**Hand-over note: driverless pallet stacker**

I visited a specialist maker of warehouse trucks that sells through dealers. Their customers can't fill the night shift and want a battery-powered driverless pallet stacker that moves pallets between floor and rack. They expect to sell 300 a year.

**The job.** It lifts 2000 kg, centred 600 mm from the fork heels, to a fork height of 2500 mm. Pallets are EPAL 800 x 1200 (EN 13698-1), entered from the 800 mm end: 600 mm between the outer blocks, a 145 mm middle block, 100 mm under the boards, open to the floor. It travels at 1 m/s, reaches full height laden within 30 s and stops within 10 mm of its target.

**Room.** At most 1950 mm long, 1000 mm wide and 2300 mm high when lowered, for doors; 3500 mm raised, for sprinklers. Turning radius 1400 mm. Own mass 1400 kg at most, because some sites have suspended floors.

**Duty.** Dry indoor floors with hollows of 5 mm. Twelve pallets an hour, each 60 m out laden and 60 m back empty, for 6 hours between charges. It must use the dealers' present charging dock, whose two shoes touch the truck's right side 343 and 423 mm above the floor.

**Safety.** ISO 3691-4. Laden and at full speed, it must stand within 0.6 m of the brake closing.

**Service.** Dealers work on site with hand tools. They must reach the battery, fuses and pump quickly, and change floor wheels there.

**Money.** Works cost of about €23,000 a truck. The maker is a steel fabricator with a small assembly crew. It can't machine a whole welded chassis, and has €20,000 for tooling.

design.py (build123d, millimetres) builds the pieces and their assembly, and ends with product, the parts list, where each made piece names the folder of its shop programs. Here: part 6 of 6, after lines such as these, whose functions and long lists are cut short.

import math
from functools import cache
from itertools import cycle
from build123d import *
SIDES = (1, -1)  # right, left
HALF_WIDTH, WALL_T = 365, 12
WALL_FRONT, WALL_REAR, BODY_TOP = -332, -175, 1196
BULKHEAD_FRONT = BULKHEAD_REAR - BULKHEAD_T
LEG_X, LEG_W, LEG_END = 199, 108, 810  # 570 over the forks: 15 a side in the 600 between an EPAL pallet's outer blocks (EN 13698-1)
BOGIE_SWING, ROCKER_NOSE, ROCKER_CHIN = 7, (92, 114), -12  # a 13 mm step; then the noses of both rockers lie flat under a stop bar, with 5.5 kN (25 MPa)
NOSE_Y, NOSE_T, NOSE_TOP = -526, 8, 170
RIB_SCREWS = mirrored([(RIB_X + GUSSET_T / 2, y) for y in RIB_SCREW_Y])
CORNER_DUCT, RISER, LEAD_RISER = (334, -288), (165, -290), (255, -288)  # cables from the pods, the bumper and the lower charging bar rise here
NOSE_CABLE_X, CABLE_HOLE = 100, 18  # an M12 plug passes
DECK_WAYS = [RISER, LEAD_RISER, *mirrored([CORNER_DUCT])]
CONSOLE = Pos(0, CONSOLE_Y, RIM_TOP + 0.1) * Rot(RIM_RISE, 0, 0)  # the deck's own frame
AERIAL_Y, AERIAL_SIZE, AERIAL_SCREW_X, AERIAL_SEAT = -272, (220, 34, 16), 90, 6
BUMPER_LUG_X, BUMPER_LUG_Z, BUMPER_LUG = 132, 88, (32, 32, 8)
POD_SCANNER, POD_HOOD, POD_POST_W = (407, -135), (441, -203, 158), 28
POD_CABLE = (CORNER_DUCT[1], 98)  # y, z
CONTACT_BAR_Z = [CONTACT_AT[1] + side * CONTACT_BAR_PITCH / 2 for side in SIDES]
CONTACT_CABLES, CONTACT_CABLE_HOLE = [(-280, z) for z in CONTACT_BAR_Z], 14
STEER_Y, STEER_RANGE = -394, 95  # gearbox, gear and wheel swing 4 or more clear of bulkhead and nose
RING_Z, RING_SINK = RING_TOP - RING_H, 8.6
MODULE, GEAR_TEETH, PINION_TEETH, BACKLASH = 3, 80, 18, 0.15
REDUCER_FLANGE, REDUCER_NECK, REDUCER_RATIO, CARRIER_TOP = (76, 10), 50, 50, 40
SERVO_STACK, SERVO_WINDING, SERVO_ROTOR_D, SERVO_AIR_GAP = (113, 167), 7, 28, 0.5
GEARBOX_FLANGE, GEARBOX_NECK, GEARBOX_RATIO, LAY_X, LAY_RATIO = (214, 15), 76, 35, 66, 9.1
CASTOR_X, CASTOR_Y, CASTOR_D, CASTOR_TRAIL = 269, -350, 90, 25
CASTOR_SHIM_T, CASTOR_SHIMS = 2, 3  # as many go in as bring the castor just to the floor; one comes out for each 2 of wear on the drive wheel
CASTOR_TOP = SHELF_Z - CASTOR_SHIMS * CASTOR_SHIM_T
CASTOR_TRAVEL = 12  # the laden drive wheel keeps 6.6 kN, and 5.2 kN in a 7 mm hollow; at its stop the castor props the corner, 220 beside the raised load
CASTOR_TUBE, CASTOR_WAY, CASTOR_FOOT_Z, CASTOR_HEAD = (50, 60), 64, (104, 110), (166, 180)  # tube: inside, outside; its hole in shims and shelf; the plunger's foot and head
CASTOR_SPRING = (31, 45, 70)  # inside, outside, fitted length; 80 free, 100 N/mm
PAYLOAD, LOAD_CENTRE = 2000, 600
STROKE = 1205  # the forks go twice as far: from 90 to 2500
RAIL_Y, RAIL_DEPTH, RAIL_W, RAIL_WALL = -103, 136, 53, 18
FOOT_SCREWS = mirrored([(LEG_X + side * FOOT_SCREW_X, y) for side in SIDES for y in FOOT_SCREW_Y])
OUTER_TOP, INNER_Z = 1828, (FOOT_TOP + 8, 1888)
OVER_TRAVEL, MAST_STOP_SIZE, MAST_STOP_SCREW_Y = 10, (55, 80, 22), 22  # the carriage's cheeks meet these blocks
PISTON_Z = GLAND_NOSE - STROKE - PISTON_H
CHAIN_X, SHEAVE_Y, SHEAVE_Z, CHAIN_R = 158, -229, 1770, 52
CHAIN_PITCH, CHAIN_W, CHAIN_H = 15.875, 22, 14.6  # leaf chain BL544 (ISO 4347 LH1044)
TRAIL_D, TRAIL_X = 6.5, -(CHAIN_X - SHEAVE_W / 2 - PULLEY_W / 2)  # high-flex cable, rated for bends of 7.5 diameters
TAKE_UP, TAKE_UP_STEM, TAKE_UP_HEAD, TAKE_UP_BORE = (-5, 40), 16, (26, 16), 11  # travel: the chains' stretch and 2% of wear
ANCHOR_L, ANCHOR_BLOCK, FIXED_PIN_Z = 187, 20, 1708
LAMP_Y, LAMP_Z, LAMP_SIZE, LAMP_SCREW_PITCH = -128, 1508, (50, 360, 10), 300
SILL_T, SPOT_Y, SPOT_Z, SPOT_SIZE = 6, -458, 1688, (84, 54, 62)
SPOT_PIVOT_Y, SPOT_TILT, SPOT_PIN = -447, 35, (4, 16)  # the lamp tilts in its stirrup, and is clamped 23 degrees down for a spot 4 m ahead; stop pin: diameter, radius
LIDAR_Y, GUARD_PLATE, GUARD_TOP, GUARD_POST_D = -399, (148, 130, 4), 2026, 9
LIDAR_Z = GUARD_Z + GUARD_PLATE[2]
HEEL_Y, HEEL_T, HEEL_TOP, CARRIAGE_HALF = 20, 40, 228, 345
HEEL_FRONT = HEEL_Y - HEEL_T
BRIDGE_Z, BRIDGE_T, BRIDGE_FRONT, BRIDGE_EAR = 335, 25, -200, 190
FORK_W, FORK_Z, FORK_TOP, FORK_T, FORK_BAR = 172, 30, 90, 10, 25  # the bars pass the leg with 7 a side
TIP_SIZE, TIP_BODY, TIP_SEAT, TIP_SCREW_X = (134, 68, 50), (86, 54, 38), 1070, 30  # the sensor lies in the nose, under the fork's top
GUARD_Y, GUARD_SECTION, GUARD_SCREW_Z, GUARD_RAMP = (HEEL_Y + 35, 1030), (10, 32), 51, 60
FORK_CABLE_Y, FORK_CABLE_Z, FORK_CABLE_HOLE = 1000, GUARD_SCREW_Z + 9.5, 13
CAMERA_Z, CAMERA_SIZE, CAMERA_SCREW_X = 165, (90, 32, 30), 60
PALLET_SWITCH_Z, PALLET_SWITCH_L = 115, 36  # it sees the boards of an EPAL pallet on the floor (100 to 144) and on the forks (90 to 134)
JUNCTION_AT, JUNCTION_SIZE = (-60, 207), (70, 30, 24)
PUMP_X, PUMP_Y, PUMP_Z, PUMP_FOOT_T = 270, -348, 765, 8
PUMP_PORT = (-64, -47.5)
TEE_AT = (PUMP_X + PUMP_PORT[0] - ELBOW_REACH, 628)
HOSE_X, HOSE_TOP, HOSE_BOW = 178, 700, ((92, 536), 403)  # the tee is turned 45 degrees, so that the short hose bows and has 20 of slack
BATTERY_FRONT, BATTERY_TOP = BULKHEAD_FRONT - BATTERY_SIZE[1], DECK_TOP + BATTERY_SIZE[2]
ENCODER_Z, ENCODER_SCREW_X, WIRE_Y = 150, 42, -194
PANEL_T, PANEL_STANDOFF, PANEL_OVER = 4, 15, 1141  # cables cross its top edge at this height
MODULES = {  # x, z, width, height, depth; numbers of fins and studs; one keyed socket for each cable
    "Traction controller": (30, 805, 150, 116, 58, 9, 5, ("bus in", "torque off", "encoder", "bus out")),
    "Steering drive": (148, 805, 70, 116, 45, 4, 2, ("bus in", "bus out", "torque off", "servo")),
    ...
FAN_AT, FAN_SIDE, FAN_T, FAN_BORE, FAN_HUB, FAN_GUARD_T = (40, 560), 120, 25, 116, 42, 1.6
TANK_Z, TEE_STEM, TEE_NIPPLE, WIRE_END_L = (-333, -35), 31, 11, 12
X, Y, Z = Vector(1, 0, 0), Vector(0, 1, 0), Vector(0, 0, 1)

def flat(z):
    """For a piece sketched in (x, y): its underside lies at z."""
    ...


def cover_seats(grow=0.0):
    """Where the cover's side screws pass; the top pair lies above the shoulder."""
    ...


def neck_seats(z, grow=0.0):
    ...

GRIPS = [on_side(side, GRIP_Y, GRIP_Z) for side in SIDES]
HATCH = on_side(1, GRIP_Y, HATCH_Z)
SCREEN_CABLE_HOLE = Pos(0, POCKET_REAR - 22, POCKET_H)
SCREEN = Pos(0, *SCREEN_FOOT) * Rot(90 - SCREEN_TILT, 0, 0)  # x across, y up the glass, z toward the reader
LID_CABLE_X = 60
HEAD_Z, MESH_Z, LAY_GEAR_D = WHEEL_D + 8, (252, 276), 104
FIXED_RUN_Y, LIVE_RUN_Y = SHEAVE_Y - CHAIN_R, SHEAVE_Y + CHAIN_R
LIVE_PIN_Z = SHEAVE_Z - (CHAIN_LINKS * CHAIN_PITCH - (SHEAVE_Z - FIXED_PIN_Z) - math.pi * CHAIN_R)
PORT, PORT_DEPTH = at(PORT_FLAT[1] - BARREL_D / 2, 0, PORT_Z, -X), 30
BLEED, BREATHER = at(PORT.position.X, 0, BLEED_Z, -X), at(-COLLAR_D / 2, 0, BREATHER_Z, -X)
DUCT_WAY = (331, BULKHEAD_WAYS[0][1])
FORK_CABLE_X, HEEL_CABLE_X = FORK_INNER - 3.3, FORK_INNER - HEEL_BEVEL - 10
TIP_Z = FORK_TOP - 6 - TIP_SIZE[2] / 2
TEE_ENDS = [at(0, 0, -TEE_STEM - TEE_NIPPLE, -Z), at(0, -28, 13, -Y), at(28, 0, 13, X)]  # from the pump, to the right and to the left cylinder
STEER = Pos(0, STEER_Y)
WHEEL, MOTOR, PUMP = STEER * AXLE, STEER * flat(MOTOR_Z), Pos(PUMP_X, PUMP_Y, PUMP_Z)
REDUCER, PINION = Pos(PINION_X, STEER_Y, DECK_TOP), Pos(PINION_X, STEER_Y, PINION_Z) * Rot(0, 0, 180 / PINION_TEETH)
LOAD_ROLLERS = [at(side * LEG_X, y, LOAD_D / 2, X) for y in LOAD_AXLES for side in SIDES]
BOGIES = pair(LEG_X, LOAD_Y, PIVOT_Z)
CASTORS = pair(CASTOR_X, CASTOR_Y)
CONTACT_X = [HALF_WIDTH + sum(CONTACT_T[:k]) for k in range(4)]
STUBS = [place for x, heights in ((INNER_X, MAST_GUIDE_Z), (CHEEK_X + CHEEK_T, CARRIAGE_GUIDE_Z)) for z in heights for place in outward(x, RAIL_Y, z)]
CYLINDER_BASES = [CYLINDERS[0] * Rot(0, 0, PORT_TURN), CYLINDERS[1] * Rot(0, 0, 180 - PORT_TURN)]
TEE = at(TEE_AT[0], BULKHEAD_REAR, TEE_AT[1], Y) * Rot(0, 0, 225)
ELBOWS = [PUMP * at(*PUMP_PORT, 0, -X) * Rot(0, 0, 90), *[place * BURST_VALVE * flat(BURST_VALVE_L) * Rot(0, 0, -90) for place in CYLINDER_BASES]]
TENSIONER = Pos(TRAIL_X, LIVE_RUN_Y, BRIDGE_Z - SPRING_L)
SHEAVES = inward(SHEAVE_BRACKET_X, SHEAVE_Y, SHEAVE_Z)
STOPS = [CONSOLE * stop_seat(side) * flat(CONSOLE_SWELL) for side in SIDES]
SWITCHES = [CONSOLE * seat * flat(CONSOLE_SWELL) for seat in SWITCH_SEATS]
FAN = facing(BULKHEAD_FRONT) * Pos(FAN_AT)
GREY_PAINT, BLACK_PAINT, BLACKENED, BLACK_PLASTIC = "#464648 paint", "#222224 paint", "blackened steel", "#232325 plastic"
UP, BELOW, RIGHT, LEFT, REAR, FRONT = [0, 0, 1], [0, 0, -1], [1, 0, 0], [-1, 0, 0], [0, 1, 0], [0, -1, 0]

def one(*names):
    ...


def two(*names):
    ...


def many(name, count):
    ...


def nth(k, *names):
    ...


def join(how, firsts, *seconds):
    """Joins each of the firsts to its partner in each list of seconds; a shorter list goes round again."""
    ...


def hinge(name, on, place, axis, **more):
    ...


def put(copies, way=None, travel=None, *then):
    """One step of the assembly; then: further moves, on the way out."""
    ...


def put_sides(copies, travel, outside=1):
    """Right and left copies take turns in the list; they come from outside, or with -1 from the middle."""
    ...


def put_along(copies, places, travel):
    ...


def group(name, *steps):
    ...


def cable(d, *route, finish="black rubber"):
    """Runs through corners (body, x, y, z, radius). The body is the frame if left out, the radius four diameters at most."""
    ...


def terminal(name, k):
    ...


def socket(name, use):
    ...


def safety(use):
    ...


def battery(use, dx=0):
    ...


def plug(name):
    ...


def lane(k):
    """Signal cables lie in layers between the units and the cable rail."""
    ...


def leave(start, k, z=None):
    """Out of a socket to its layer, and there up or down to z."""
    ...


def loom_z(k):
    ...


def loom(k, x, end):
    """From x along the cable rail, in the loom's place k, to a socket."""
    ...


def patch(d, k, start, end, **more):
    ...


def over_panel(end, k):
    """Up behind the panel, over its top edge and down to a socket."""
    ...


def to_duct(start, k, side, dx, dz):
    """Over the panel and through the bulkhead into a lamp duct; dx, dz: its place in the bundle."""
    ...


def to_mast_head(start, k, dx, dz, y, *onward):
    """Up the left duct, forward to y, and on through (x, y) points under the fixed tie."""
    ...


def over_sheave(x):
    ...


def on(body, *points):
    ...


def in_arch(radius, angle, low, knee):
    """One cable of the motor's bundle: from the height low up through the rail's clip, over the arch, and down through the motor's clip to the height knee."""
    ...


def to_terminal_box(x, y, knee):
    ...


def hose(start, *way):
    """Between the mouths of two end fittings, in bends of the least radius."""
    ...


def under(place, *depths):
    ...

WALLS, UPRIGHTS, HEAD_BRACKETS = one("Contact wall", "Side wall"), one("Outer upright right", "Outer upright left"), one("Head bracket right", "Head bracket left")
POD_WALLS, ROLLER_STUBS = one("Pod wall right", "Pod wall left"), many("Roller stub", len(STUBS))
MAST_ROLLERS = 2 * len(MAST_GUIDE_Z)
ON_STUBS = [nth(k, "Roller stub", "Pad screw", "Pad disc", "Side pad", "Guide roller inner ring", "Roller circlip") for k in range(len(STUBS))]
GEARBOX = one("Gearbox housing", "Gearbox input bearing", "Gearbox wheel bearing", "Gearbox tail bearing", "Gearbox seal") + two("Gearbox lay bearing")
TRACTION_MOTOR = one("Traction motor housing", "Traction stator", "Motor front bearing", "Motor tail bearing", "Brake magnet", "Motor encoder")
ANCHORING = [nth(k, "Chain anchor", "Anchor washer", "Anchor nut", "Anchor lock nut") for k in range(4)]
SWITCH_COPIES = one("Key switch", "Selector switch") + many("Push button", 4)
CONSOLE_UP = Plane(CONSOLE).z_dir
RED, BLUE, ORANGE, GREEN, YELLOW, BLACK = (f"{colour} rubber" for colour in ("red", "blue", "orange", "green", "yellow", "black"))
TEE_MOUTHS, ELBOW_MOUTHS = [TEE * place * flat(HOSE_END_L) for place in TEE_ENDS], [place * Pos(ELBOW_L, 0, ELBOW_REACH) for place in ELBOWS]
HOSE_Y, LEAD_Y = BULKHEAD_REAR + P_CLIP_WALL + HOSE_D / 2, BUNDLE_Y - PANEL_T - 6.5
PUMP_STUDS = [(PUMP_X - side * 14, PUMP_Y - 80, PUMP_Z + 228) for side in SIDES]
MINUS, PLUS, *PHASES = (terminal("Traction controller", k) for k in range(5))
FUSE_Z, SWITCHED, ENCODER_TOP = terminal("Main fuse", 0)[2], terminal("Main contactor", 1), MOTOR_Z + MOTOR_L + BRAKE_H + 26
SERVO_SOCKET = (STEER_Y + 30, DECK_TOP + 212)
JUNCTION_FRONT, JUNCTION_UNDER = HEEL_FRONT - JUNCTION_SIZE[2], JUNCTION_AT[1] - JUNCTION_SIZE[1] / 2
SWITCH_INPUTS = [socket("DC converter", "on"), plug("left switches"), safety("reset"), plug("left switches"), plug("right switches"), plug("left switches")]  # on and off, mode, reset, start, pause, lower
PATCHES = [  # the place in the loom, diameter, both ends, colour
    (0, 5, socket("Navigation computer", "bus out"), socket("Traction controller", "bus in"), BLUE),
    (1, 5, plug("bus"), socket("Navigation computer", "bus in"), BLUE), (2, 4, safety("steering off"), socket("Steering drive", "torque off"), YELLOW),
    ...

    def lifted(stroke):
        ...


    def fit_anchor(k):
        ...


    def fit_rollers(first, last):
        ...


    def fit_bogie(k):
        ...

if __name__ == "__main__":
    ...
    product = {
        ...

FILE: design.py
        "bodies": {
            "frame": one("Bulkhead"),
            "steering": [*one("Steering inner ring", "Steering gear", "Motor adapter", "Steering finger"), *GEARBOX, *TRACTION_MOTOR, *many("Gear screw", 6), *many("Adapter screw", 6), *many("Gearbox screw", 5), *many("Motor screw", 4),
                         *one("Cable bracket"), *two("Cable bracket screw"), *nth(1, "Bundle clip", "Bundle clip screw")],
            "pinion": one("Steering shaft", "Steering pinion", "Pinion key", "End washer", "Pinion screw"),
            "steering rotor": one("Steering rotor"),
            "traction": one("Gearbox output shaft", "Drive hub", "Drive tyre") + many("Wheel screw", 5),
            "lay shaft": one("Gearbox lay shaft"),
            "rotor": one("Traction rotor", "Gearbox input shaft", "Brake disc"),
            "lift": [*one("Top tie", "Lower tie"), *two("Inner upright", "Sheave bracket", "Mast stop", "Sheave pin", "Pin washer", "Sheave bearing inner ring", "Sheave circlip"), *many("Mast stop screw", 4), *sum(ON_STUBS[:MAST_ROLLERS], []),
                     *two("Piston", "Piston seal", "Wear ring", "Piston O-ring", "Piston rod", "Piston screw", "Ball washer", "Ball seat", "Rod bush sleeve", "Rod bush rubber", "Rod washer", "Rod screw")],
            "carriage": [*one("Heel bar", "Back plate", "Chain bridge", "Pallet camera", "Junction box", "Pallet switch", "Wire end", "Fork prop", "Prop screw"), *two("Carriage cheek", "Fork top", "Outer fork bar", "Inner fork bar", "Fork nose", "Tip sensor", "Cable guard"),
                         *many("Tip screw", 4), *many("Cable guard screw", 12), *many("Sensor screw", 4), *sum(ON_STUBS[MAST_ROLLERS:] + ANCHORING[2:], [])],
            "take-up": one("Tension sleeve", "Sleeve circlip") + nth(1, "Cable gland"),
            "fan": one("Fan rotor"),
            "spot lamp": one("Spot lamp case", "Spot lamp lens") + two("Spot pivot screw"),
            "sheave 1": nth(0, "Sheave", "Sheave bearing outer ring"),
            "sheave 2": nth(1, "Sheave", "Sheave bearing outer ring") + one("Cable pulley") + many("Pulley screw", 3),
            **{f"guide roller {k + 1}": nth(k, "Guide roller outer ring") for k in range(len(STUBS))},
            **{f"bogie {k + 1}": many("Bogie rocker", 4)[k::2] + many("Bogie bush", 4)[k::2] + many("Load axle", 4)[k::2] + many("Load bearing inner ring", 8)[k::2] + many("Load shim", 8)[k::2] for k in range(2)},
            **{f"load roller {k + 1}": nth(k, "Load hub", "Load tyre", "Load bearing outer ring") + nth(k + 4, "Load bearing outer ring") for k in range(4)},
            **{f"castor plunger {k + 1}": nth(k, "Castor plunger") for k in range(2)},
            **{f"castor {k + 1}": nth(k, "Castor fork") for k in range(2)},
            **{f"castor wheels {k + 1}": nth(k, "Castor wheels") for k in range(2)},
        },
        "joins": [
            *join("weld", two("Leg"), one("Base block"), WALLS, one("Bulkhead")),
            *join("weld", one("Base block", "Lid") + two("Castor shelf", "Deck rib"), one("Bulkhead")),
            *join("weld", WALLS, one("Bulkhead"), one("Nose"), one("Lid"), one("Console wall"), two("Castor shelf"), POD_WALLS, two("Pod top"), two("Pod hood")),
            *join("weld", two("Castor shelf"), one("Nose"), two("Deck rib")),
            *join("weld", two("Steering stop"), one("Drive deck")),
            *join("weld", many("Bogie stop", 4), two("Leg")),
            *join("weld", many("Cover tab", 6), WALLS),
            *join("weld", two("Pod top") + one("Contact base"), POD_WALLS + one("Contact wall")),
            *join("weld", two("Pod post"), two("Pod top"), two("Pod hood")),
            *join("weld", one("Bumper band") + two("Bumper ear", "Bumper lug"), one("Bumper top")),
            *join("glue", one("Contact edge"), one("Bumper band")),
            *join("glue", one("Drive tyre") + many("Load tyre", 4), one("Drive hub") + many("Load hub", 4)),  # cast on a bonding coat by the wheel's maker
            *join("glue", two("Rim tape"), one("Rim"), one("Front cover")),
            *join("weld", UPRIGHTS, one("Mast foot"), two("Mast lug"), HEAD_BRACKETS),
            *join("weld", HEAD_BRACKETS + two("Post stay"), one("Fixed tie")),
            *join("weld", two("Cylinder barrel"), two("Cylinder base"), two("Cylinder collar")),
            *join("weld", two("Inner upright"), one("Top tie"), one("Lower tie")),
            *join("weld", two("Sheave bracket"), one("Top tie")),
            *join("weld", ROLLER_STUBS[:MAST_ROLLERS], two("Inner upright")),
            *join("weld", ROLLER_STUBS[MAST_ROLLERS:], two("Carriage cheek")),
            *join("weld", two("Carriage cheek"), one("Heel bar"), one("Back plate"), one("Chain bridge")),
            *join("weld", one("Heel bar", "Chain bridge"), one("Back plate")),
            *join("weld", two("Outer fork bar", "Inner fork bar"), one("Heel bar"), two("Fork top"), two("Fork nose")),
            *join("weld", two("Fork top"), one("Heel bar"), two("Fork nose")),
            *join("weld", two("Post cheek"), one("Post cap"), one("Post sill")),
            *join("weld", many("Post stud", 4), two("Post cheek")),
            *join("press", many("Load axle", 4), two("Bogie rocker"), many("Bogie rocker", 4)[2:]),
            *join("press", many("Bogie bush", 4), many("Bogie rocker", 4)),
            *join("press", two("Bogie pin"), two("Leg")),
            *join("press", two("Lug dowel"), two("Mast lug"), WALLS),
            *join("press", many("Load bearing outer ring", 8), many("Load hub", 4)),
            *join("press", many("Side pad", len(STUBS)), ROLLER_STUBS),
            *join("press", two("Sheave pin", "Sheave bearing outer ring"), two("Sheave bracket", "Sheave")),
            *join("press", one("Steering finger") + two("Anchor pin"), one("Motor adapter") + two("Chain anchor")),
            *join("snap", many("Roller circlip", len(STUBS)) + two("Sheave circlip") + one("Sleeve circlip"), ROLLER_STUBS + two("Sheave pin") + one("Tension sleeve")),
            *join("snap", two("Rod wiper", "Piston seal"), two("Cylinder gland", "Piston")),
            *join("snap", two("Duct grommet"), one("Upper duct right", "Upper duct left")),
            *join("snap", many("Deck grommet", 6), one("Drive deck") * len(DECK_WAYS) + two("Castor shelf")),
            *join("snap", many("Bulkhead grommet", 3) + two("Wall grommet", "Lead grommet") + one("Nose grommet", "Tie grommet"), one("Bulkhead") * 3 + WALLS + one("Contact wall") * 2 + one("Nose", "Fixed tie")),
            *join("snap", two("Grip") + one("Hatch plug"), one("Front cover")),
        ],
        "joints": [
            hinge("steering", "frame", STEER * flat(RING_Z), UP, range=[-STEER_RANGE, STEER_RANGE]),
            hinge("pinion", "frame", PINION, UP),
            hinge("steering rotor", "frame", REDUCER * flat(SERVO_STACK[0]), UP),
            hinge("traction", "steering", WHEEL, RIGHT),
            hinge("lay shaft", "steering", STEER * Pos(LAY_X, 0, MESH_Z[0]), UP),
            hinge("rotor", "steering", MOTOR, UP),
            {"name": "lift", "type": "slide", "on": "frame", "moves": "lift", "at": [0, RAIL_Y, INNER_Z[0]], "axis": UP, "range": [0, STROKE]},
            {"name": "carriage", "type": "slide", "on": "lift", "moves": "carriage", "at": [0, RAIL_Y, BRIDGE_Z], "axis": UP, "range": [0, STROKE + OVER_TRAVEL]},
            {"name": "take-up", "type": "slide", "on": "carriage", "moves": "take-up", "at": [TRAIL_X, LIVE_RUN_Y, BRIDGE_Z], "axis": UP, "range": list(TAKE_UP), "holds_by": "load"},
            hinge("fan", "frame", FAN, FRONT),
            hinge("spot lamp", "frame", Pos(0, SPOT_PIVOT_Y, SPOT_Z), RIGHT, range=[0, SPOT_TILT], holds_by=one("Spot pivot screw", "Spot lamp stirrup")),
            *[hinge(f"sheave {k + 1}", "lift", place, RIGHT) for k, place in enumerate(SHEAVES)],
            *[hinge(f"guide roller {k + 1}", "lift" if k < MAST_ROLLERS else "carriage", place, RIGHT) for k, place in enumerate(STUBS)],
            *[hinge(f"bogie {k + 1}", "frame", place, RIGHT, range=[-BOGIE_SWING, BOGIE_SWING], holds_by="load") for k, place in enumerate(BOGIES)],
            *[hinge(f"load roller {k + 1}", f"bogie {k % 2 + 1}", place, RIGHT) for k, place in enumerate(LOAD_ROLLERS)],
            *[{"name": f"castor plunger {k + 1}", "type": "slide", "on": "frame", "moves": f"castor plunger {k + 1}", "at": list((place * flat(CASTOR_TOP)).position), "axis": UP, "range": [0, CASTOR_TRAVEL], "holds_by": "load"}
              for k, place in enumerate(CASTORS)],
            *[hinge(f"castor {k + 1}", f"castor plunger {k + 1}", place * flat(CASTOR_D), UP) for k, place in enumerate(CASTORS)],
            *[hinge(f"castor wheels {k + 1}", f"castor {k + 1}", place * Pos(0, CASTOR_TRAIL, CASTOR_D / 2), RIGHT) for k, place in enumerate(CASTORS)],
        ],
        "stops": [
            {"joint": "lift", "at": 0, "between": one("Piston", "Cylinder base")}, {"joint": "lift", "at": STROKE, "between": one("Piston", "Cylinder gland")},
            {"joint": "carriage", "at": STROKE + OVER_TRAVEL, "between": one("Carriage cheek", "Mast stop")},
            *[{"joint": "take-up", "at": end, "between": one(name, "Chain bridge")} for end, name in zip(TAKE_UP, ("Sleeve circlip", "Tension sleeve"))],
            *[{"joint": f"bogie {k % 2 + 1}", "at": SIDES[k // 2] * BOGIE_SWING, "between": nth(k, "Bogie rocker", "Bogie stop")} for k in range(4)],
            *[{"joint": f"castor plunger {k + 1}", "at": end, "between": nth(k, "Castor plunger", "Castor mount")} for k in range(2) for end in (0, CASTOR_TRAVEL)],
            *[{"joint": "spot lamp", "at": end, "between": one("Spot lamp case", "Spot lamp stirrup")} for end in (0, SPOT_TILT)],
        ],
        "springs": [
            {"copy": "Tension spring-1", "from": ["take-up", list(TENSIONER.position)], "to": ["carriage", [TRAIL_X, LIVE_RUN_Y, BRIDGE_Z]]},
            *[{"copy": f"Castor spring-{k + 1}", "from": [f"castor plunger {k + 1}", list(seat)], "to": ["frame", list(seat + Z * CASTOR_SPRING[2])]} for k, seat in enumerate(place.position + Z * CASTOR_HEAD[1] for place in CASTORS)],
        ],
        "couples": [
            {"follows": "pinion", "drive": "steering", "ratio": -GEAR_TEETH / PINION_TEETH, "between": one("Steering pinion", "Steering gear")},
            {"follows": "steering rotor", "drive": "pinion", "ratio": REDUCER_RATIO, "between": one("Steering rotor", "Steering shaft"), "unit": True},
            {"follows": "lay shaft", "drive": "traction", "ratio": LAY_RATIO, "between": one("Gearbox lay shaft", "Gearbox output shaft"), "unit": True},
            {"follows": "rotor", "drive": "lay shaft", "ratio": -GEARBOX_RATIO / LAY_RATIO, "between": one("Gearbox input shaft", "Gearbox lay shaft"), "unit": True},
            {"follows": "carriage", "drive": "lift", "ratio": 1, "cable": True},
        ],
        "rolls": {"along": REAR, "driven_by": "traction", "wheels": [["traction", "Drive tyre-1"], *[[f"load roller {k + 1}", f"Load tyre-{k + 1}"] for k in range(4)], *[[f"castor wheels {k + 1}", f"Castor wheels-{k + 1}"] for k in range(2)]]},
        "drives": [
            {"joint": "steering", "by": one("Steering stator", "Steering rotor"), "rated": 250, "peak": 500, "speed": 60},
            {"joint": "traction", "by": one("Traction stator", "Traction rotor"), "rated": 255, "peak": 600, "speed": 498, "brake": True},
            {"joint": "lift", "by": one("Cylinder barrel", "Piston"), "rated": 50900, "peak": 57200, "speed": 55, "brake": True},
        ],
        "tools": [{"on": "Fork top-1", "at": [0, HEEL_Y + LOAD_CENTRE, FORK_TOP], "payload_kg": PAYLOAD}],
        "carries": [{"on": two("Fork top"), "newtons": 9.81 * PAYLOAD}],
        # Drive rail: 25.6 V from the battery's first plug, slow 160 A fuse, main contactor with precharge; 35 mm2, good for 175 A. It carries 150 A, and 360 A for 10 s:
        #   traction controller (125 A, 300 A peak) to the motor by three 25 mm2 phases; steering drive (25 A, 60 A peak; 40 A fuse, 6 mm2) to its servo by one hybrid cable.
        # Pump rail: 25.6 V from the second plug, its own slow 160 A fuse, contactor and 35 mm2; 160 A for the 22 s of a lift, switched by the contactor on the pack.
        # Charging: contact bars, each with its lead brazed on, to the battery's charging plug, 105 A, 25 mm2; the battery's board switches them live only at the charger.
        # Logic rail: 24 V, 10 A from the DC converter, fed by the 15 A tap fuse ahead of the contactor and switched on by the key switch:
        #   fan, computer, switch, safety controller, IO board, and through them all sensors and the screen.
        # IO board outputs, 2 A each: brake, lowering valve, the pack's contactor, two side lamps, spot lamp, sounder. Inputs: four console switches, pressure sensor, height encoder.
        # Safety controller in: both stop buttons, reset, contact edge, three scanners, the safe outputs of the motor, steering and height encoders, both contactors' mirror contacts,
        #   and the carriage's safe hub with both fork tips. Out: torque off at both drives, both rail contactors, and relays in the leads of brake, lowering valve and the pack's contactor.
        #   So two channels cut each motor, and a welded contact bars the restart. It picks the scanner fields by speed and steering angle, allows 0.3 m/s with the forks
        #   above 500 mm or leading, and shuts the lowering valve when the forks stand still while it is open (slack chains).
        # The motor encoder's other output goes to the traction controller. CAN joins IO board, computer, both drives and battery; Ethernet joins computer, lidar and safety controller.
        # Each signal cable is drawn as one sheath with all its cores, without its plugs
        "cables": [
            # two leaf chains BL544, 98 pitches, 66.7 kN each against 10.7 kN of load; drawn as smooth strands
            *[cable(CHAIN_H, (x, FIXED_RUN_Y, FIXED_PIN_Z), *over_sheave(x), ("carriage", x, LIVE_RUN_Y, LIVE_PIN_Z), finish=BLACKENED) for x in (CHAIN_X, -CHAIN_X)],
            cable(1, (0, WIRE_Y, ENCODER_Z + 47), ("carriage", 0, WIRE_Y, BRIDGE_Z - WIRE_END_L), finish="steel"),
            # hoses: pump to tee, tee to the cylinders
            hose(ELBOW_MOUTHS[0], (TEE_AT[0], PUMP_Y + PUMP_PORT[1], TEE_AT[1]), TEE_MOUTHS[0]),
            hose(TEE_MOUTHS[1], (HOSE_BOW[0][0], TEE_MOUTHS[1].position.Y, HOSE_BOW[0][1]), (HOSE_X, TEE_MOUTHS[1].position.Y, HOSE_BOW[1]), ELBOW_MOUTHS[1]),
            hose(TEE_MOUTHS[2], (TEE_AT[0] + TEE_AT[1] - HOSE_TOP, TEE_MOUTHS[2].position.Y, HOSE_TOP), (30, HOSE_Y, HOSE_TOP), (-HOSE_X, HOSE_Y, HOSE_TOP), (-HOSE_X, HOSE_Y, 450), ELBOW_MOUTHS[2]),
            # drive rail and pump rail; a flat braid joins each fuse to its contactor
            *[cable(12, battery(use, dx), (*battery(use, dx)[:2], FUSE_Z), terminal(fuse, 0), finish=RED) for use, dx, fuse in (("drives", -17, "Main fuse"), ("pump", -11, "Pump fuse"))],
            *[cable(3, start, (start[0], end[1] - 10, FUSE_Z), (end[0], end[1] - 10, FUSE_Z), end, finish=RED) for start, end in ((terminal(f"{rail} fuse", 1), terminal(f"{rail} contactor", 0)) for rail in ("Main", "Pump"))],
            cable(12, SWITCHED, (-72, *SWITCHED[1:]), (-72, PLUS[1], 800), (*PLUS[:2], 800), PLUS, finish=RED),
            cable(12, battery("drives", 17), *[(x, LEAD_Y, z) for x, z in ((battery("drives", 17)[0], FUSE_Z), (-88, FUSE_Z), (-88, 845))], (-88, *MINUS[1:]), MINUS),
            *[cable(12, start, *first, (start[0], LEAD_Y, z), (150, LEAD_Y, z), (*end[:2], z), end, finish=colour) for start, first, z, end, colour in (
                (terminal("Pump contactor", 1), [(terminal("Pump contactor", 1)[0], LEAD_Y, FUSE_Z)], 1041, PUMP_STUDS[0], RED), (battery("pump", 11), [], 1055, PUMP_STUDS[1], BLACK))],
            cable(6, PLUS, (*PLUS[:2], 730), (109, -335, 730), (109, -335, 927), terminal("Steering fuse", 0), finish=RED),
            cable(6, terminal("Steering fuse", 1), (162, -350, 927), (162, -350, 790), terminal("Steering drive", 1), finish=RED),
            cable(6, MINUS, (*MINUS[:2], 718), (*terminal("Steering drive", 0)[:2], 718), terminal("Steering drive", 0)),
            *[cable(10, *start, (185, -273, z), (x, -273, z), (x, y, 600), (-82, y, 750), (-82, y, BATTERY_TOP + 8), (battery("charge", 15)[0], y, BATTERY_TOP + 8), finish=colour) for start, z, x, y, colour in (
                ([(CONTACT_X[2], *CONTACT_CABLES[0]), (300, *CONTACT_CABLES[0])], CONTACT_BAR_Z[0], -74, -316, RED),
                ([(CONTACT_X[2], *CONTACT_CABLES[1]), (330, *CONTACT_CABLES[1]), (*LEAD_RISER, CONTACT_BAR_Z[1] - 15), (*LEAD_RISER, 412)], 412, -86, -304, BLACK))],
            # steer-drive unit: three phases, two encoder cables and the brake's lead, all rated for 180 degrees of twist a metre, share one arch
            *[cable(10, start, (*start[:2], low), *in_arch(5.8, angle, low, knee), *to_terminal_box(x, -76, knee - 50), finish=ORANGE)
              for start, low, angle, knee, x in zip(PHASES, (801, 812, 823), (210, 330, 90), (744, 744, 738), (-17, 7, -5))],
            *[cable(5, *start, *in_arch(9.5, angle, low, knee), *end, finish=colour) for start, low, angle, knee, end, colour in (
                (leave(socket("Traction controller", "encoder"), 2), 838, 30, 740, on("steering", (8, STEER_Y, ENCODER_TOP + 15), (8, STEER_Y, ENCODER_TOP)), GREEN),
                ([*loom(21, 174, safety("motor encoder"))[::-1], (174, lane(21), 838)], 838, 150, 740, on("steering", (-16, STEER_Y, ENCODER_TOP + 15), (-16, STEER_Y, ENCODER_TOP)), YELLOW),
                ([*loom(24, 182, safety("brake"))[::-1], (182, lane(24), 790)], 790, 270, 749, to_terminal_box(18, -81, 699), BLACK))],
            cable(8, socket("Steering drive", "servo"), (169, -366, 851), (169, -366, 720), (152, SERVO_SOCKET[0], 660), (152, *SERVO_SOCKET), finish=ORANGE),
            cable(5, (141, *SERVO_SOCKET), (141, SERVO_SOCKET[0], 660), (134, lane(26), 740), *loom(26, 134, safety("steering encoder")), finish=YELLOW),
            # logic rail and buses
            *[patch(d, k, start, end, finish=colour) for k, d, start, end, colour in PATCHES],
            cable(4, socket("Traction controller", "torque off"), (15, -364, 851), (-6, -358, 900), (-6, -358, 985), *loom(5, -6, safety("traction off")), finish=YELLOW),
            cable(4, battery("drives"), (*battery("drives")[:2], 985), *leave(socket("DC converter", "minus"), 4, 985)[::-1]),
            cable(5, *leave(socket("Traction controller", "bus out"), 0), *leave(socket("Steering drive", "bus in"), 0)[::-1], finish=BLUE),
            cable(5, *leave(socket("Steering drive", "bus out"), 19, loom_z(19)), (battery("data")[0], lane(19), loom_z(19)), (*battery("data")[:2], 950), battery("data"), finish=BLUE),
            cable(3, (FAN_AT[0] - FAN_SIDE / 2, BULKHEAD_FRONT - 8, FAN_AT[1]), (-50, BULKHEAD_FRONT - 8, FAN_AT[1]), (-50, BULKHEAD_FRONT - 8, 760), *over_panel(socket("DC converter", "fan"), 1)),
            *[cable(5, (x, -222, ENCODER_Z + 35), (x, -222, 300), (-40 + dx, -222, 450), (-40 + dx, -292, 450), *[(-32 + dx, BULKHEAD_FRONT - PANEL_STANDOFF / 2, z) for z in (540, 660)], *over_panel(end, 0), finish=colour)
              for x, dx, end, colour in ((-22, -3, plug("height"), BLUE), (-14, 3, safety("height"), YELLOW))],
            # pump pack
            cable(5, *loom(22, 190, safety("valve"))[::-1], (190, lane(22), 860), (PUMP_X - 20, PUMP_Y - 95, 840), (PUMP_X - 20, PUMP_Y - 95, PUMP_Z + 26)),
            cable(4, *loom(29, 190, safety("pump"))[::-1], (190, lane(29), 990), (205, PUMP_Y - 80, 945), (PUMP_X - 26, PUMP_Y - 80, 945)),
            cable(4, *loom(28, 198, plug("pressure"))[::-1], (198, lane(28), 890), *[(PUMP_X + 22, PUMP_Y - dy, PUMP_Z + dz) for dy, dz in ((112, 75), (112, -14), (85, -14))]),
            # scanners and contact edge
            *[cable(6, (side * 398, POD_SCANNER[1] - 25, POD_CABLE[1] - 8), (side * 398, -215, POD_CABLE[1] - 8), (side * 390, *POD_CABLE), (side * CORNER_DUCT[0], *POD_CABLE, 18), (side * CORNER_DUCT[0], CORNER_DUCT[1], 388), (side * 348.5, -296, 416),
                    (side * 348.5, -296, loom_z(32)), *loom(32, side * 336, safety(f"{name} scanner")), finish=YELLOW) for side, name in zip(SIDES, ("right", "left"))],
            *[cable(d, start, *way, (NOSE_CABLE_X + dx, NOSE_Y - 24, BUMPER_LUG_Z), (NOSE_CABLE_X + dx, NOSE_Y + 30, BUMPER_LUG_Z), (RISER[0] + dx, NOSE_Y + 60, BUMPER_LUG_Z), (RISER[0] + dx, RISER[1], BUMPER_LUG_Z), (RISER[0] + dx, RISER[1], 450),
                    (125 + dx, BULKHEAD_FRONT - PANEL_STANDOFF / 2, 560), *over_panel(safety(use), 0), finish=YELLOW)
              for use, d, dx, start, *way in (("front scanner", 6, -3, (25, NOSE_Y - 24, BUMPER_LUG_Z)), ("contact edge", 4, 3, (135, -585, 72.5), (135, NOSE_Y - 24, 72.5)))],
            # mast and carriage
            *[cable(5, *to_duct(plug(name), 1, side, 6 * side, 6), (side * (DUCT_WAY[0] + 6), LAMP_Y, LAMP_Z), (side * HALF_WIDTH, LAMP_Y, LAMP_Z)) for name, side in (("right lamp", 1), ("left lamp", -1))],
            cable(7, *to_mast_head(socket("Network switch", "lidar"), 2, -5, -5, -260, (-110, -260), (-70, -322), (4, -322)), (4, -322, 1800), (0, -308, 1870), (0, -308, LIDAR_Z + 28), (0, LIDAR_Y + 57.5, LIDAR_Z + 28)),
            cable(5, *to_mast_head(plug("spot"), 0, 5, 6, -258, (-4, -258), (-4, -329)), (-4, -329, 1760), (0, -376, 1760), *on("spot lamp", (0, -376, SPOT_Z), (0, SPOT_Y + SPOT_SIZE[2], SPOT_Z))),
            cable(TRAIL_D, *to_mast_head(safety("carriage"), 0, 5, -5, -249, (-215, -249), (-185, -236), (TRAIL_X, -236), (TRAIL_X, FIXED_RUN_Y)), *over_sheave(TRAIL_X), ("take-up", TRAIL_X, LIVE_RUN_Y, 199, 20),
                  *on("carriage", (-85, -110, 199), (-85, JUNCTION_FRONT, 199))),
            cable(5, *on("carriage", (-35, JUNCTION_FRONT, JUNCTION_AT[1]), (-35, -70, JUNCTION_AT[1]), (0, -70, CAMERA_Z), (0, HEEL_FRONT - 3, CAMERA_Z))),
            cable(4, *on("carriage", (-48, JUNCTION_FRONT, JUNCTION_AT[1]), (-48, -70, JUNCTION_AT[1]), (0, -70, PALLET_SWITCH_Z), (0, HEEL_FRONT - 26, PALLET_SWITCH_Z))),
            *[cable(4, *on("carriage", *[(x, HEEL_FRONT - 4, z) for x, z in ((-80 + 5 * side, JUNCTION_UNDER), (-80 + 5 * side, 90))], (side * HEEL_CABLE_X, HEEL_FRONT - 4, FORK_CABLE_Z, 12), (side * HEEL_CABLE_X, HEEL_Y + 4, FORK_CABLE_Z),
                           (side * FORK_CABLE_X, GUARD_Y[0] - 6, FORK_CABLE_Z), (side * FORK_CABLE_X, FORK_CABLE_Y + 2, FORK_CABLE_Z, 13), (side * LEG_X, FORK_CABLE_Y + 2, TIP_Z), (side * LEG_X, TIP_SEAT, TIP_Z))) for side in SIDES],
            # console
            *[cable(5, *under(place, 47, 70), (side * 200, lane(1), 1085), *leave(safety(f"{name} stop"), 1)[::-1], finish=YELLOW) for side, name, place in zip(SIDES, ("right", "left"), STOPS)],
            *[cable(3, *under(place, 30, 45), *leave(end, k % 3, 1125 * (end[2] < 1100))[::-1]) for k, (place, end) in enumerate(zip(SWITCHES, SWITCH_INPUTS))],
            cable(7, *under(CONSOLE * SCREEN_CABLE_HOLE, -18, 45), *leave(socket("Navigation computer", "screen"), 3)[::-1]),
            cable(4, *leave(socket("Network switch", "aerial"), 4, 1135), (LID_CABLE_X, -300, 1135), (LID_CABLE_X, AERIAL_Y, 1160), (LID_CABLE_X, AERIAL_Y, BODY_TOP)),
        ],
        "order": [
            put(one("Base block")), put(two("Leg"), UP, 60), put(many("Bogie stop", 4), UP, 30), put(one("Bulkhead"), FRONT, 30), *put_sides(WALLS, 30),
            put(two("Castor shelf"), FRONT, 260), put(one("Nose"), FRONT, 160), put(two("Deck rib"), FRONT, 300),
            put(one("Console wall"), FRONT, 30), put(one("Lid"), UP, 30), put(many("Cover tab", 6), FRONT, 30),
            *put_sides(POD_WALLS, 30), *put_sides(two("Pod top"), 100), *put_sides(two("Pod post"), 100), *put_sides(two("Pod hood"), 100), put(one("Contact base"), RIGHT, 30),
            group("drive deck", put(one("Drive deck")), put(two("Steering stop"), UP, 30)), put(["@drive deck"], FRONT, 300), put(many("Rib screw", len(RIB_SCREWS)), UP, 60),
            put(many("Bulkhead washer", 4), REAR, 20), put(many("Bulkhead screw", 4), REAR, 60), put(one("Scanner hood"), FRONT, 30), put(many("Hood screw", 4), FRONT, 30),
            put(many("Deck grommet", 6), UP, 40), put(many("Bulkhead grommet", 3), REAR, 30), *put_sides(two("Wall grommet"), 30, -1), put(two("Lead grommet"), RIGHT, 30),
            *fit_bogie(0), *fit_bogie(1),

            put(one("Steering outer ring", "Steering inner ring"), BELOW, 380), put(many("Ring screw", 12), BELOW, 380), put(one("Steering gear"), BELOW, 350), put(many("Gear screw", 6), BELOW, 350),
            group("steering motor", put(one("Steering reducer", "Steering servo", "Steering stator", "Steering rotor", "Steering shaft") + two("Servo bearing")), put(one("Pinion key"), Plane(PINION).x_dir, 20)),
            put(["@steering motor"], UP, 100, (0, -300, 0)), put(many("Reducer screw", 4), UP, 250),
            put(one("Steering pinion"), BELOW, 340), put(one("End washer"), BELOW, 340), put(one("Pinion screw"), BELOW, 340),
            put(GEARBOX + one("Gearbox input shaft", "Gearbox lay shaft", "Gearbox output shaft"), BELOW, 400), put(many("Gearbox screw", 5), BELOW, 330),
            put(one("Drive hub", "Drive tyre"), LEFT, 60, (0, 0, -240)), put(many("Wheel screw", 5), LEFT, 50, (0, 0, -180)),
            put(one("Fan frame", "Fan rotor"), FRONT, 60), put(nth(1, "Fan guard"), FRONT, 60), put(many("Fan screw", 4), FRONT, 60), put(nth(0, "Fan guard"), REAR, 20), put(many("Fan guard screw", 4), REAR, 20),
            group("motor adapter", put(one("Motor adapter")), put(one("Steering finger"), FRONT, 30)),
            put(["@motor adapter"], UP, 60, (0, -300, 0)), put(many("Adapter screw", 6), UP, 80),
            put(TRACTION_MOTOR + one("Traction rotor", "Brake disc"), UP, 70, (0, -300, 0)), put(many("Motor screw", 4), UP, 320),
            group("bumper", put(one("Bumper top")), put(two("Bumper lug"), BELOW, 40), put(one("Bumper band"), BELOW, 70), put(two("Bumper ear"), UP, 20), put(one("Contact edge"), FRONT, 280),
                  put(one("Safety scanner"), BELOW, 110), put(two("Scanner screw"), BELOW, 70)),
            put(["@bumper"], BELOW, 150), *put_sides(two("Bumper side screw"), 30), put(two("Bumper front screw"), REAR, 30, (0, 0, -100)), put(one("Nose grommet"), REAR, 20),
            put(many("Safety scanner", 3)[1:], BELOW, 120), put(many("Scanner screw", 6)[2:], BELOW, 90),
            *[step for k in range(2) for step in (
                group(f"castor {k + 1}", put(nth(k, "Castor mount", "Castor plunger", "Castor spring", "Castor fork", "Castor wheels")), *[put([shim], UP, 130) for shim in many("Castor shim", 2 * CASTOR_SHIMS)[k::2]]),
                put([f"@castor {k + 1}"], BELOW, 270))],
            put(many("Castor screw", 8), BELOW, 170),
            put(one("Height encoder"), REAR, 40), put(two("Encoder screw"), REAR, 80),

            group("outer mast", put(one("Mast foot")), put(UPRIGHTS, UP, 30), *put_sides(two("Mast lug"), 30), put(HEAD_BRACKETS, FRONT, 30), put(one("Fixed tie"), FRONT, 120), put(two("Post stay"), UP, 30)),
            put(["@outer mast"], UP, 10, (0, 400, 0)), put(many("Foot screw", len(FOOT_SCREWS)), UP, 70), put(two("Lug shim"), UP, 90), *put_sides(many("Lug washer", 4), 20), *put_sides(many("Lug screw", 4), 50),
            *put_sides(two("Lug dowel"), 50),  # into holes that are only now reamed through wall and lug together
            put(one("Tie grommet", "Cable gland"), UP, 50),
            *[group(f"duct {k + 1}", put([duct_name]), put(nth(k, "Duct grommet"), FRONT, 10), put(nth(k, "Side lamp"), X * side, 20), put(many("Lamp screw", 4)[k::2], X * -side, 60)) for k, (side, duct_name) in enumerate(zip(SIDES, one("Upper duct right", "Upper duct left")))],
            *put_sides(two("Lower duct"), 60), *put_sides(["@duct 1", "@duct 2"], 110), *put_sides(many("Duct side screw", 8), 60), put(many("Duct front screw", 6), FRONT, 30),
            *[step for k, side in enumerate(SIDES) for step in (
                group(f"ram {k + 1}", put(nth(k, "Piston")), put(nth(k, "Piston seal"), UP, 40), {"put": nth(k, "Wear ring"), "in_place": "wound"}, put(nth(k, "Piston O-ring"), UP, 20), put(nth(k, "Piston rod"), UP, 30), put(nth(k, "Piston screw"), BELOW, 80)),
                group(f"gland {k + 1}", put(nth(k, "Cylinder gland")), {"put": nth(k, "Rod guide"), "in_place": "wound"}, put(nth(k, "Rod wiper"), UP, 30)),
                group(f"cylinder {k + 1}", put(nth(k, "Cylinder base")), put(nth(k, "Cylinder barrel"), UP, 30), put(nth(k, "Cylinder collar"), UP, 30),
                      *[put(nth(k, *names), Plane(CYLINDER_BASES[k] * PORT).z_dir, 30) for names in (("Port seal ring", "Port seal lip"), ("Burst valve", "Bleed valve"))], put([f"@ram {k + 1}"], UP, 1320), put([f"@gland {k + 1}"], UP, 220)),
                put([f"@cylinder {k + 1}"], UP, 1770))],
            put(two("Cylinder clamp"), UP, 220), put(many("Clamp washer", 4), UP, 200), put(many("Clamp screw", 4), UP, 220), *put_along(two("Breather"), [place * BREATHER for place in CYLINDER_BASES], 20),
            put(one("Hose tee"), REAR, 60), put(one("Tee nut"), FRONT, 40), *put_along(many("Hose end", 3), [TEE * end for end in TEE_ENDS], 20),
            *[put(nth(k, "Hose elbow"), Plane(ELBOWS[k]).z_dir, 11, (0, 0, 60)) for k in (1, 2)], put(two("Hose clip"), REAR, 30), put(two("Hose clip screw"), REAR, 30),
            put(two("Ball washer"), UP, 20), put(two("Ball seat"), UP, 20), *fit_anchor(0), *fit_anchor(1),
            group("inner mast", put(one("Top tie")), put(two("Inner upright"), REAR, 100), put(one("Lower tie"), FRONT, 30), put(two("Sheave bracket"), BELOW, 30), *put_sides(ROLLER_STUBS[:MAST_ROLLERS], 30),
                  *fit_rollers(0, MAST_ROLLERS), *put_sides(two("Sheave pin"), 80)),

            put(["@inner mast"], UP, 1760), *[put(nth(k, "Rod bush sleeve", "Rod bush rubber"), UP, 60) for k in range(2)], put(two("Rod washer"), UP, 30), put(two("Rod screw"), UP, 100),
            group("carriage", put(one("Heel bar")), put(two("Outer fork bar", "Inner fork bar"), REAR, 50), put(two("Fork nose"), REAR, 30), put(two("Fork top"), REAR, 45, (0, 0, 30)),
                  put(one("Back plate"), UP, 30), put(two("Carriage cheek"), FRONT, 30), put(one("Chain bridge"), FRONT, 200), *put_sides(ROLLER_STUBS[MAST_ROLLERS:], 30), *fit_rollers(MAST_ROLLERS, len(STUBS)),
                  *put_sides(two("Cable guard"), 30, -1), *put_sides(many("Cable guard screw", 12), 40, -1), put(two("Tip sensor"), REAR, 60), put(many("Tip screw", 4), FRONT, 60, (0, 0, -50)),
                  put(one("Pallet camera", "Junction box", "Pallet switch"), FRONT, 150), put(many("Sensor screw", 4), FRONT, 150), put(one("Wire end"), BELOW, 20), put(one("Fork prop"), UP, 300), put(one("Prop screw"), UP, 300), *fit_anchor(2), *fit_anchor(3),
                  put(one("Tension spring"), BELOW, 30), put(one("Tension sleeve"), BELOW, 130), put(one("Sleeve circlip"), UP, 20), put(nth(1, "Cable gland"), BELOW, 30)),
            put(["@carriage"], UP, 1880), *put_sides(two("Mast stop"), 30, -1), *put_sides(many("Mast stop screw", 4), 80, -1),
            *put_sides(two("Pin washer"), 60, -1),
            *[group(f"sheave {k + 1}", put(nth(k, "Sheave")), put(nth(k, "Sheave bearing inner ring", "Sheave bearing outer ring"), X * -side, 50)) for k, side in enumerate(SIDES)],
            *put_sides(["@sheave 1", "@sheave 2"], 60, -1), *put_sides(two("Sheave circlip"), 30, -1), put(one("Cable pulley"), RIGHT, 30), put(many("Pulley screw", 3), RIGHT, 40),

            put(one("Pump block", "Pump motor", "Oil tank"), FRONT, 300), put(many("Pump screw", 4), FRONT, 300), put(many("Panel standoff", 6), FRONT, 300),
            group("panel", put(one("Panel")), put(one(*MODULES), FRONT, 100), put(many("Module screw", 2 * len(MODULES)), FRONT, 100), put(many("Board standoff", 4), FRONT, 100),
                  put(one("IO board"), FRONT, 100), put(many("Board screw", 4), FRONT, 100), put(many("Rail standoff", 3), FRONT, 100)),
            put(["@panel"], FRONT, 300), put(many("Panel screw", 6), FRONT, 300), put(one("Hose elbow"), LEFT, 14, (0, -200, 0)),
            put(one("Battery", "Battery skid"), FRONT, 300), put(two("Battery screw"), UP, 40), put(one("Battery ear screw"), FRONT, 300),
            group("cable bracket", put(one("Cable bracket")), put(nth(1, "Bundle clip"), REAR, 20), put(nth(1, "Bundle clip screw"), REAR, 40)), put(["@cable bracket"], FRONT, 120), put(two("Cable bracket screw"), FRONT, 30),
            put(one("Cable rail"), FRONT, 200), put(many("Rail screw", 3), FRONT, 200), put(one("Bundle clip"), FRONT, 200), put(one("Bundle clip screw"), FRONT, 200),
            put(one("Contact block"), RIGHT, 30), put(many("Contact block sleeve", 4), RIGHT, 30), put(many("Contact block screw", 4), RIGHT, 40), put(two("Contact bar"), RIGHT, 30), put(many("Contact bar screw", 6), RIGHT, 30),
            group("lidar guard", put(one("Lidar plate")), put(many("Guard post", 4), UP, 30), put(many("Guard post screw", 4), BELOW, 30)),
            group("spot lamp", put(one("Spot lamp case", "Spot lamp lens", "Spot lamp stirrup")), *put_sides(two("Spot pivot screw"), 30)),
            group("sensor post", put(one("Post cap")), put(two("Post cheek"), BELOW, 30), put(one("Post sill"), BELOW, 30), *put_sides(many("Post stud", 4), 20), put(["@lidar guard"], UP, 30), put(one("Lidar base", "Lidar body", "Lidar head", "Lidar cap"), UP, 140),
                  put(many("Lidar screw", 4), BELOW, 40, (0, -120, 0)), put(one("Guard roof"), UP, 30), put(many("Guard roof screw", 4), UP, 30), put(["@spot lamp"], FRONT, 100), put(two("Spot lamp screw"), BELOW, 30)),
            put(["@sensor post"], FRONT, 80), *put_sides(many("Post screw", 6), 40),

            group("console", put(one("Console deck")), *put_along(two("Stop disc"), STOPS, 20), *[put(nth(k, "Stop button body", "Stop button head"), Plane(place).z_dir, 40) for k, place in enumerate(STOPS)],
                  *put_along(two("Stop button nut"), STOPS, -40), *put_along(two("Stop button contacts"), STOPS, -40), put(SWITCH_COPIES, CONSOLE_UP, 50), put(many("Switch nut", 6), -CONSOLE_UP, 50),
                  *put_along(two("Console clip"), neck_seats(0), -15), *put_along(two("Deck front screw"), neck_seats(0), 30)),
            put(["@console"], UP, 100), put(two("Deck top screw"), CONSOLE_UP, 30),
            put(one("Aerial"), UP, 30), put(two("Aerial screw"), UP, 30),
            group("screen", put(one("Screen case", "Screen glass")), put(one("Screen bracket"), REAR, 30), put(many("Screen screw", 4), -Plane(SCREEN).z_dir, 30)),
            put(["@screen"], UP, 100), put(two("Screen bracket screw"), UP, 30),
            # The cover goes on last, up the console's slope; its eight screws open the way to battery, fuses, pump and drives.
            group("cover", put(one("Front cover")), *put_sides(two("Rim tape"), 10), put(one("Rim"), FRONT, 220), *put_along(two("Grip") + one("Hatch plug"), [*GRIPS, HATCH], 30)),
            put(["@cover"], -Plane(CONSOLE).y_dir, 240), *put_along(two("Rim sleeve"), neck_seats(0), 30), *put_along(two("Rim screw"), neck_seats(0), 30), *put_along(many("Cover sleeve", 6), cover_seats(), 30),
            put(one("Skirt"), FRONT, 240), *put_along(many("Cover washer", 6), cover_seats(), 30), *put_along(two("Skirt screw") + many("Cover screw", 4), cover_seats(), 30),
        ],
        "show": [
            {"move": {"traction": -300}, "seconds": 1.0}, {"move": lifted(100), "seconds": 0.6}, {"move": {"traction": 0}, "seconds": 1.0}, {"move": {"steering": 80}, "seconds": 0.6}, {"move": {"steering": 0}, "seconds": 0.5},
            {"move": lifted(STROKE), "seconds": 1.6}, {"move": lifted(0), "seconds": 1.4},
        ],
        "spec": {"grams": 1200000, "volts": 24, "run_hours": 6, "size": [1732, 896, GUARD_TOP],
                 "loads": [*[{"in": barrel, "bar": 180} for barrel in two("Cylinder barrel")], {"on": "Stop button head-1", "newtons": 200, "way": list(-Plane(STOPS[0]).z_dir)}],
                 "flows": [{"of": "hydraulic oil", "bar": 180, "bore": 6, "in": list((place * PORT * flat(24)).position), "out": list((place * flat(PISTON_Z - 4)).position)} for place in CYLINDER_BASES]},
    }
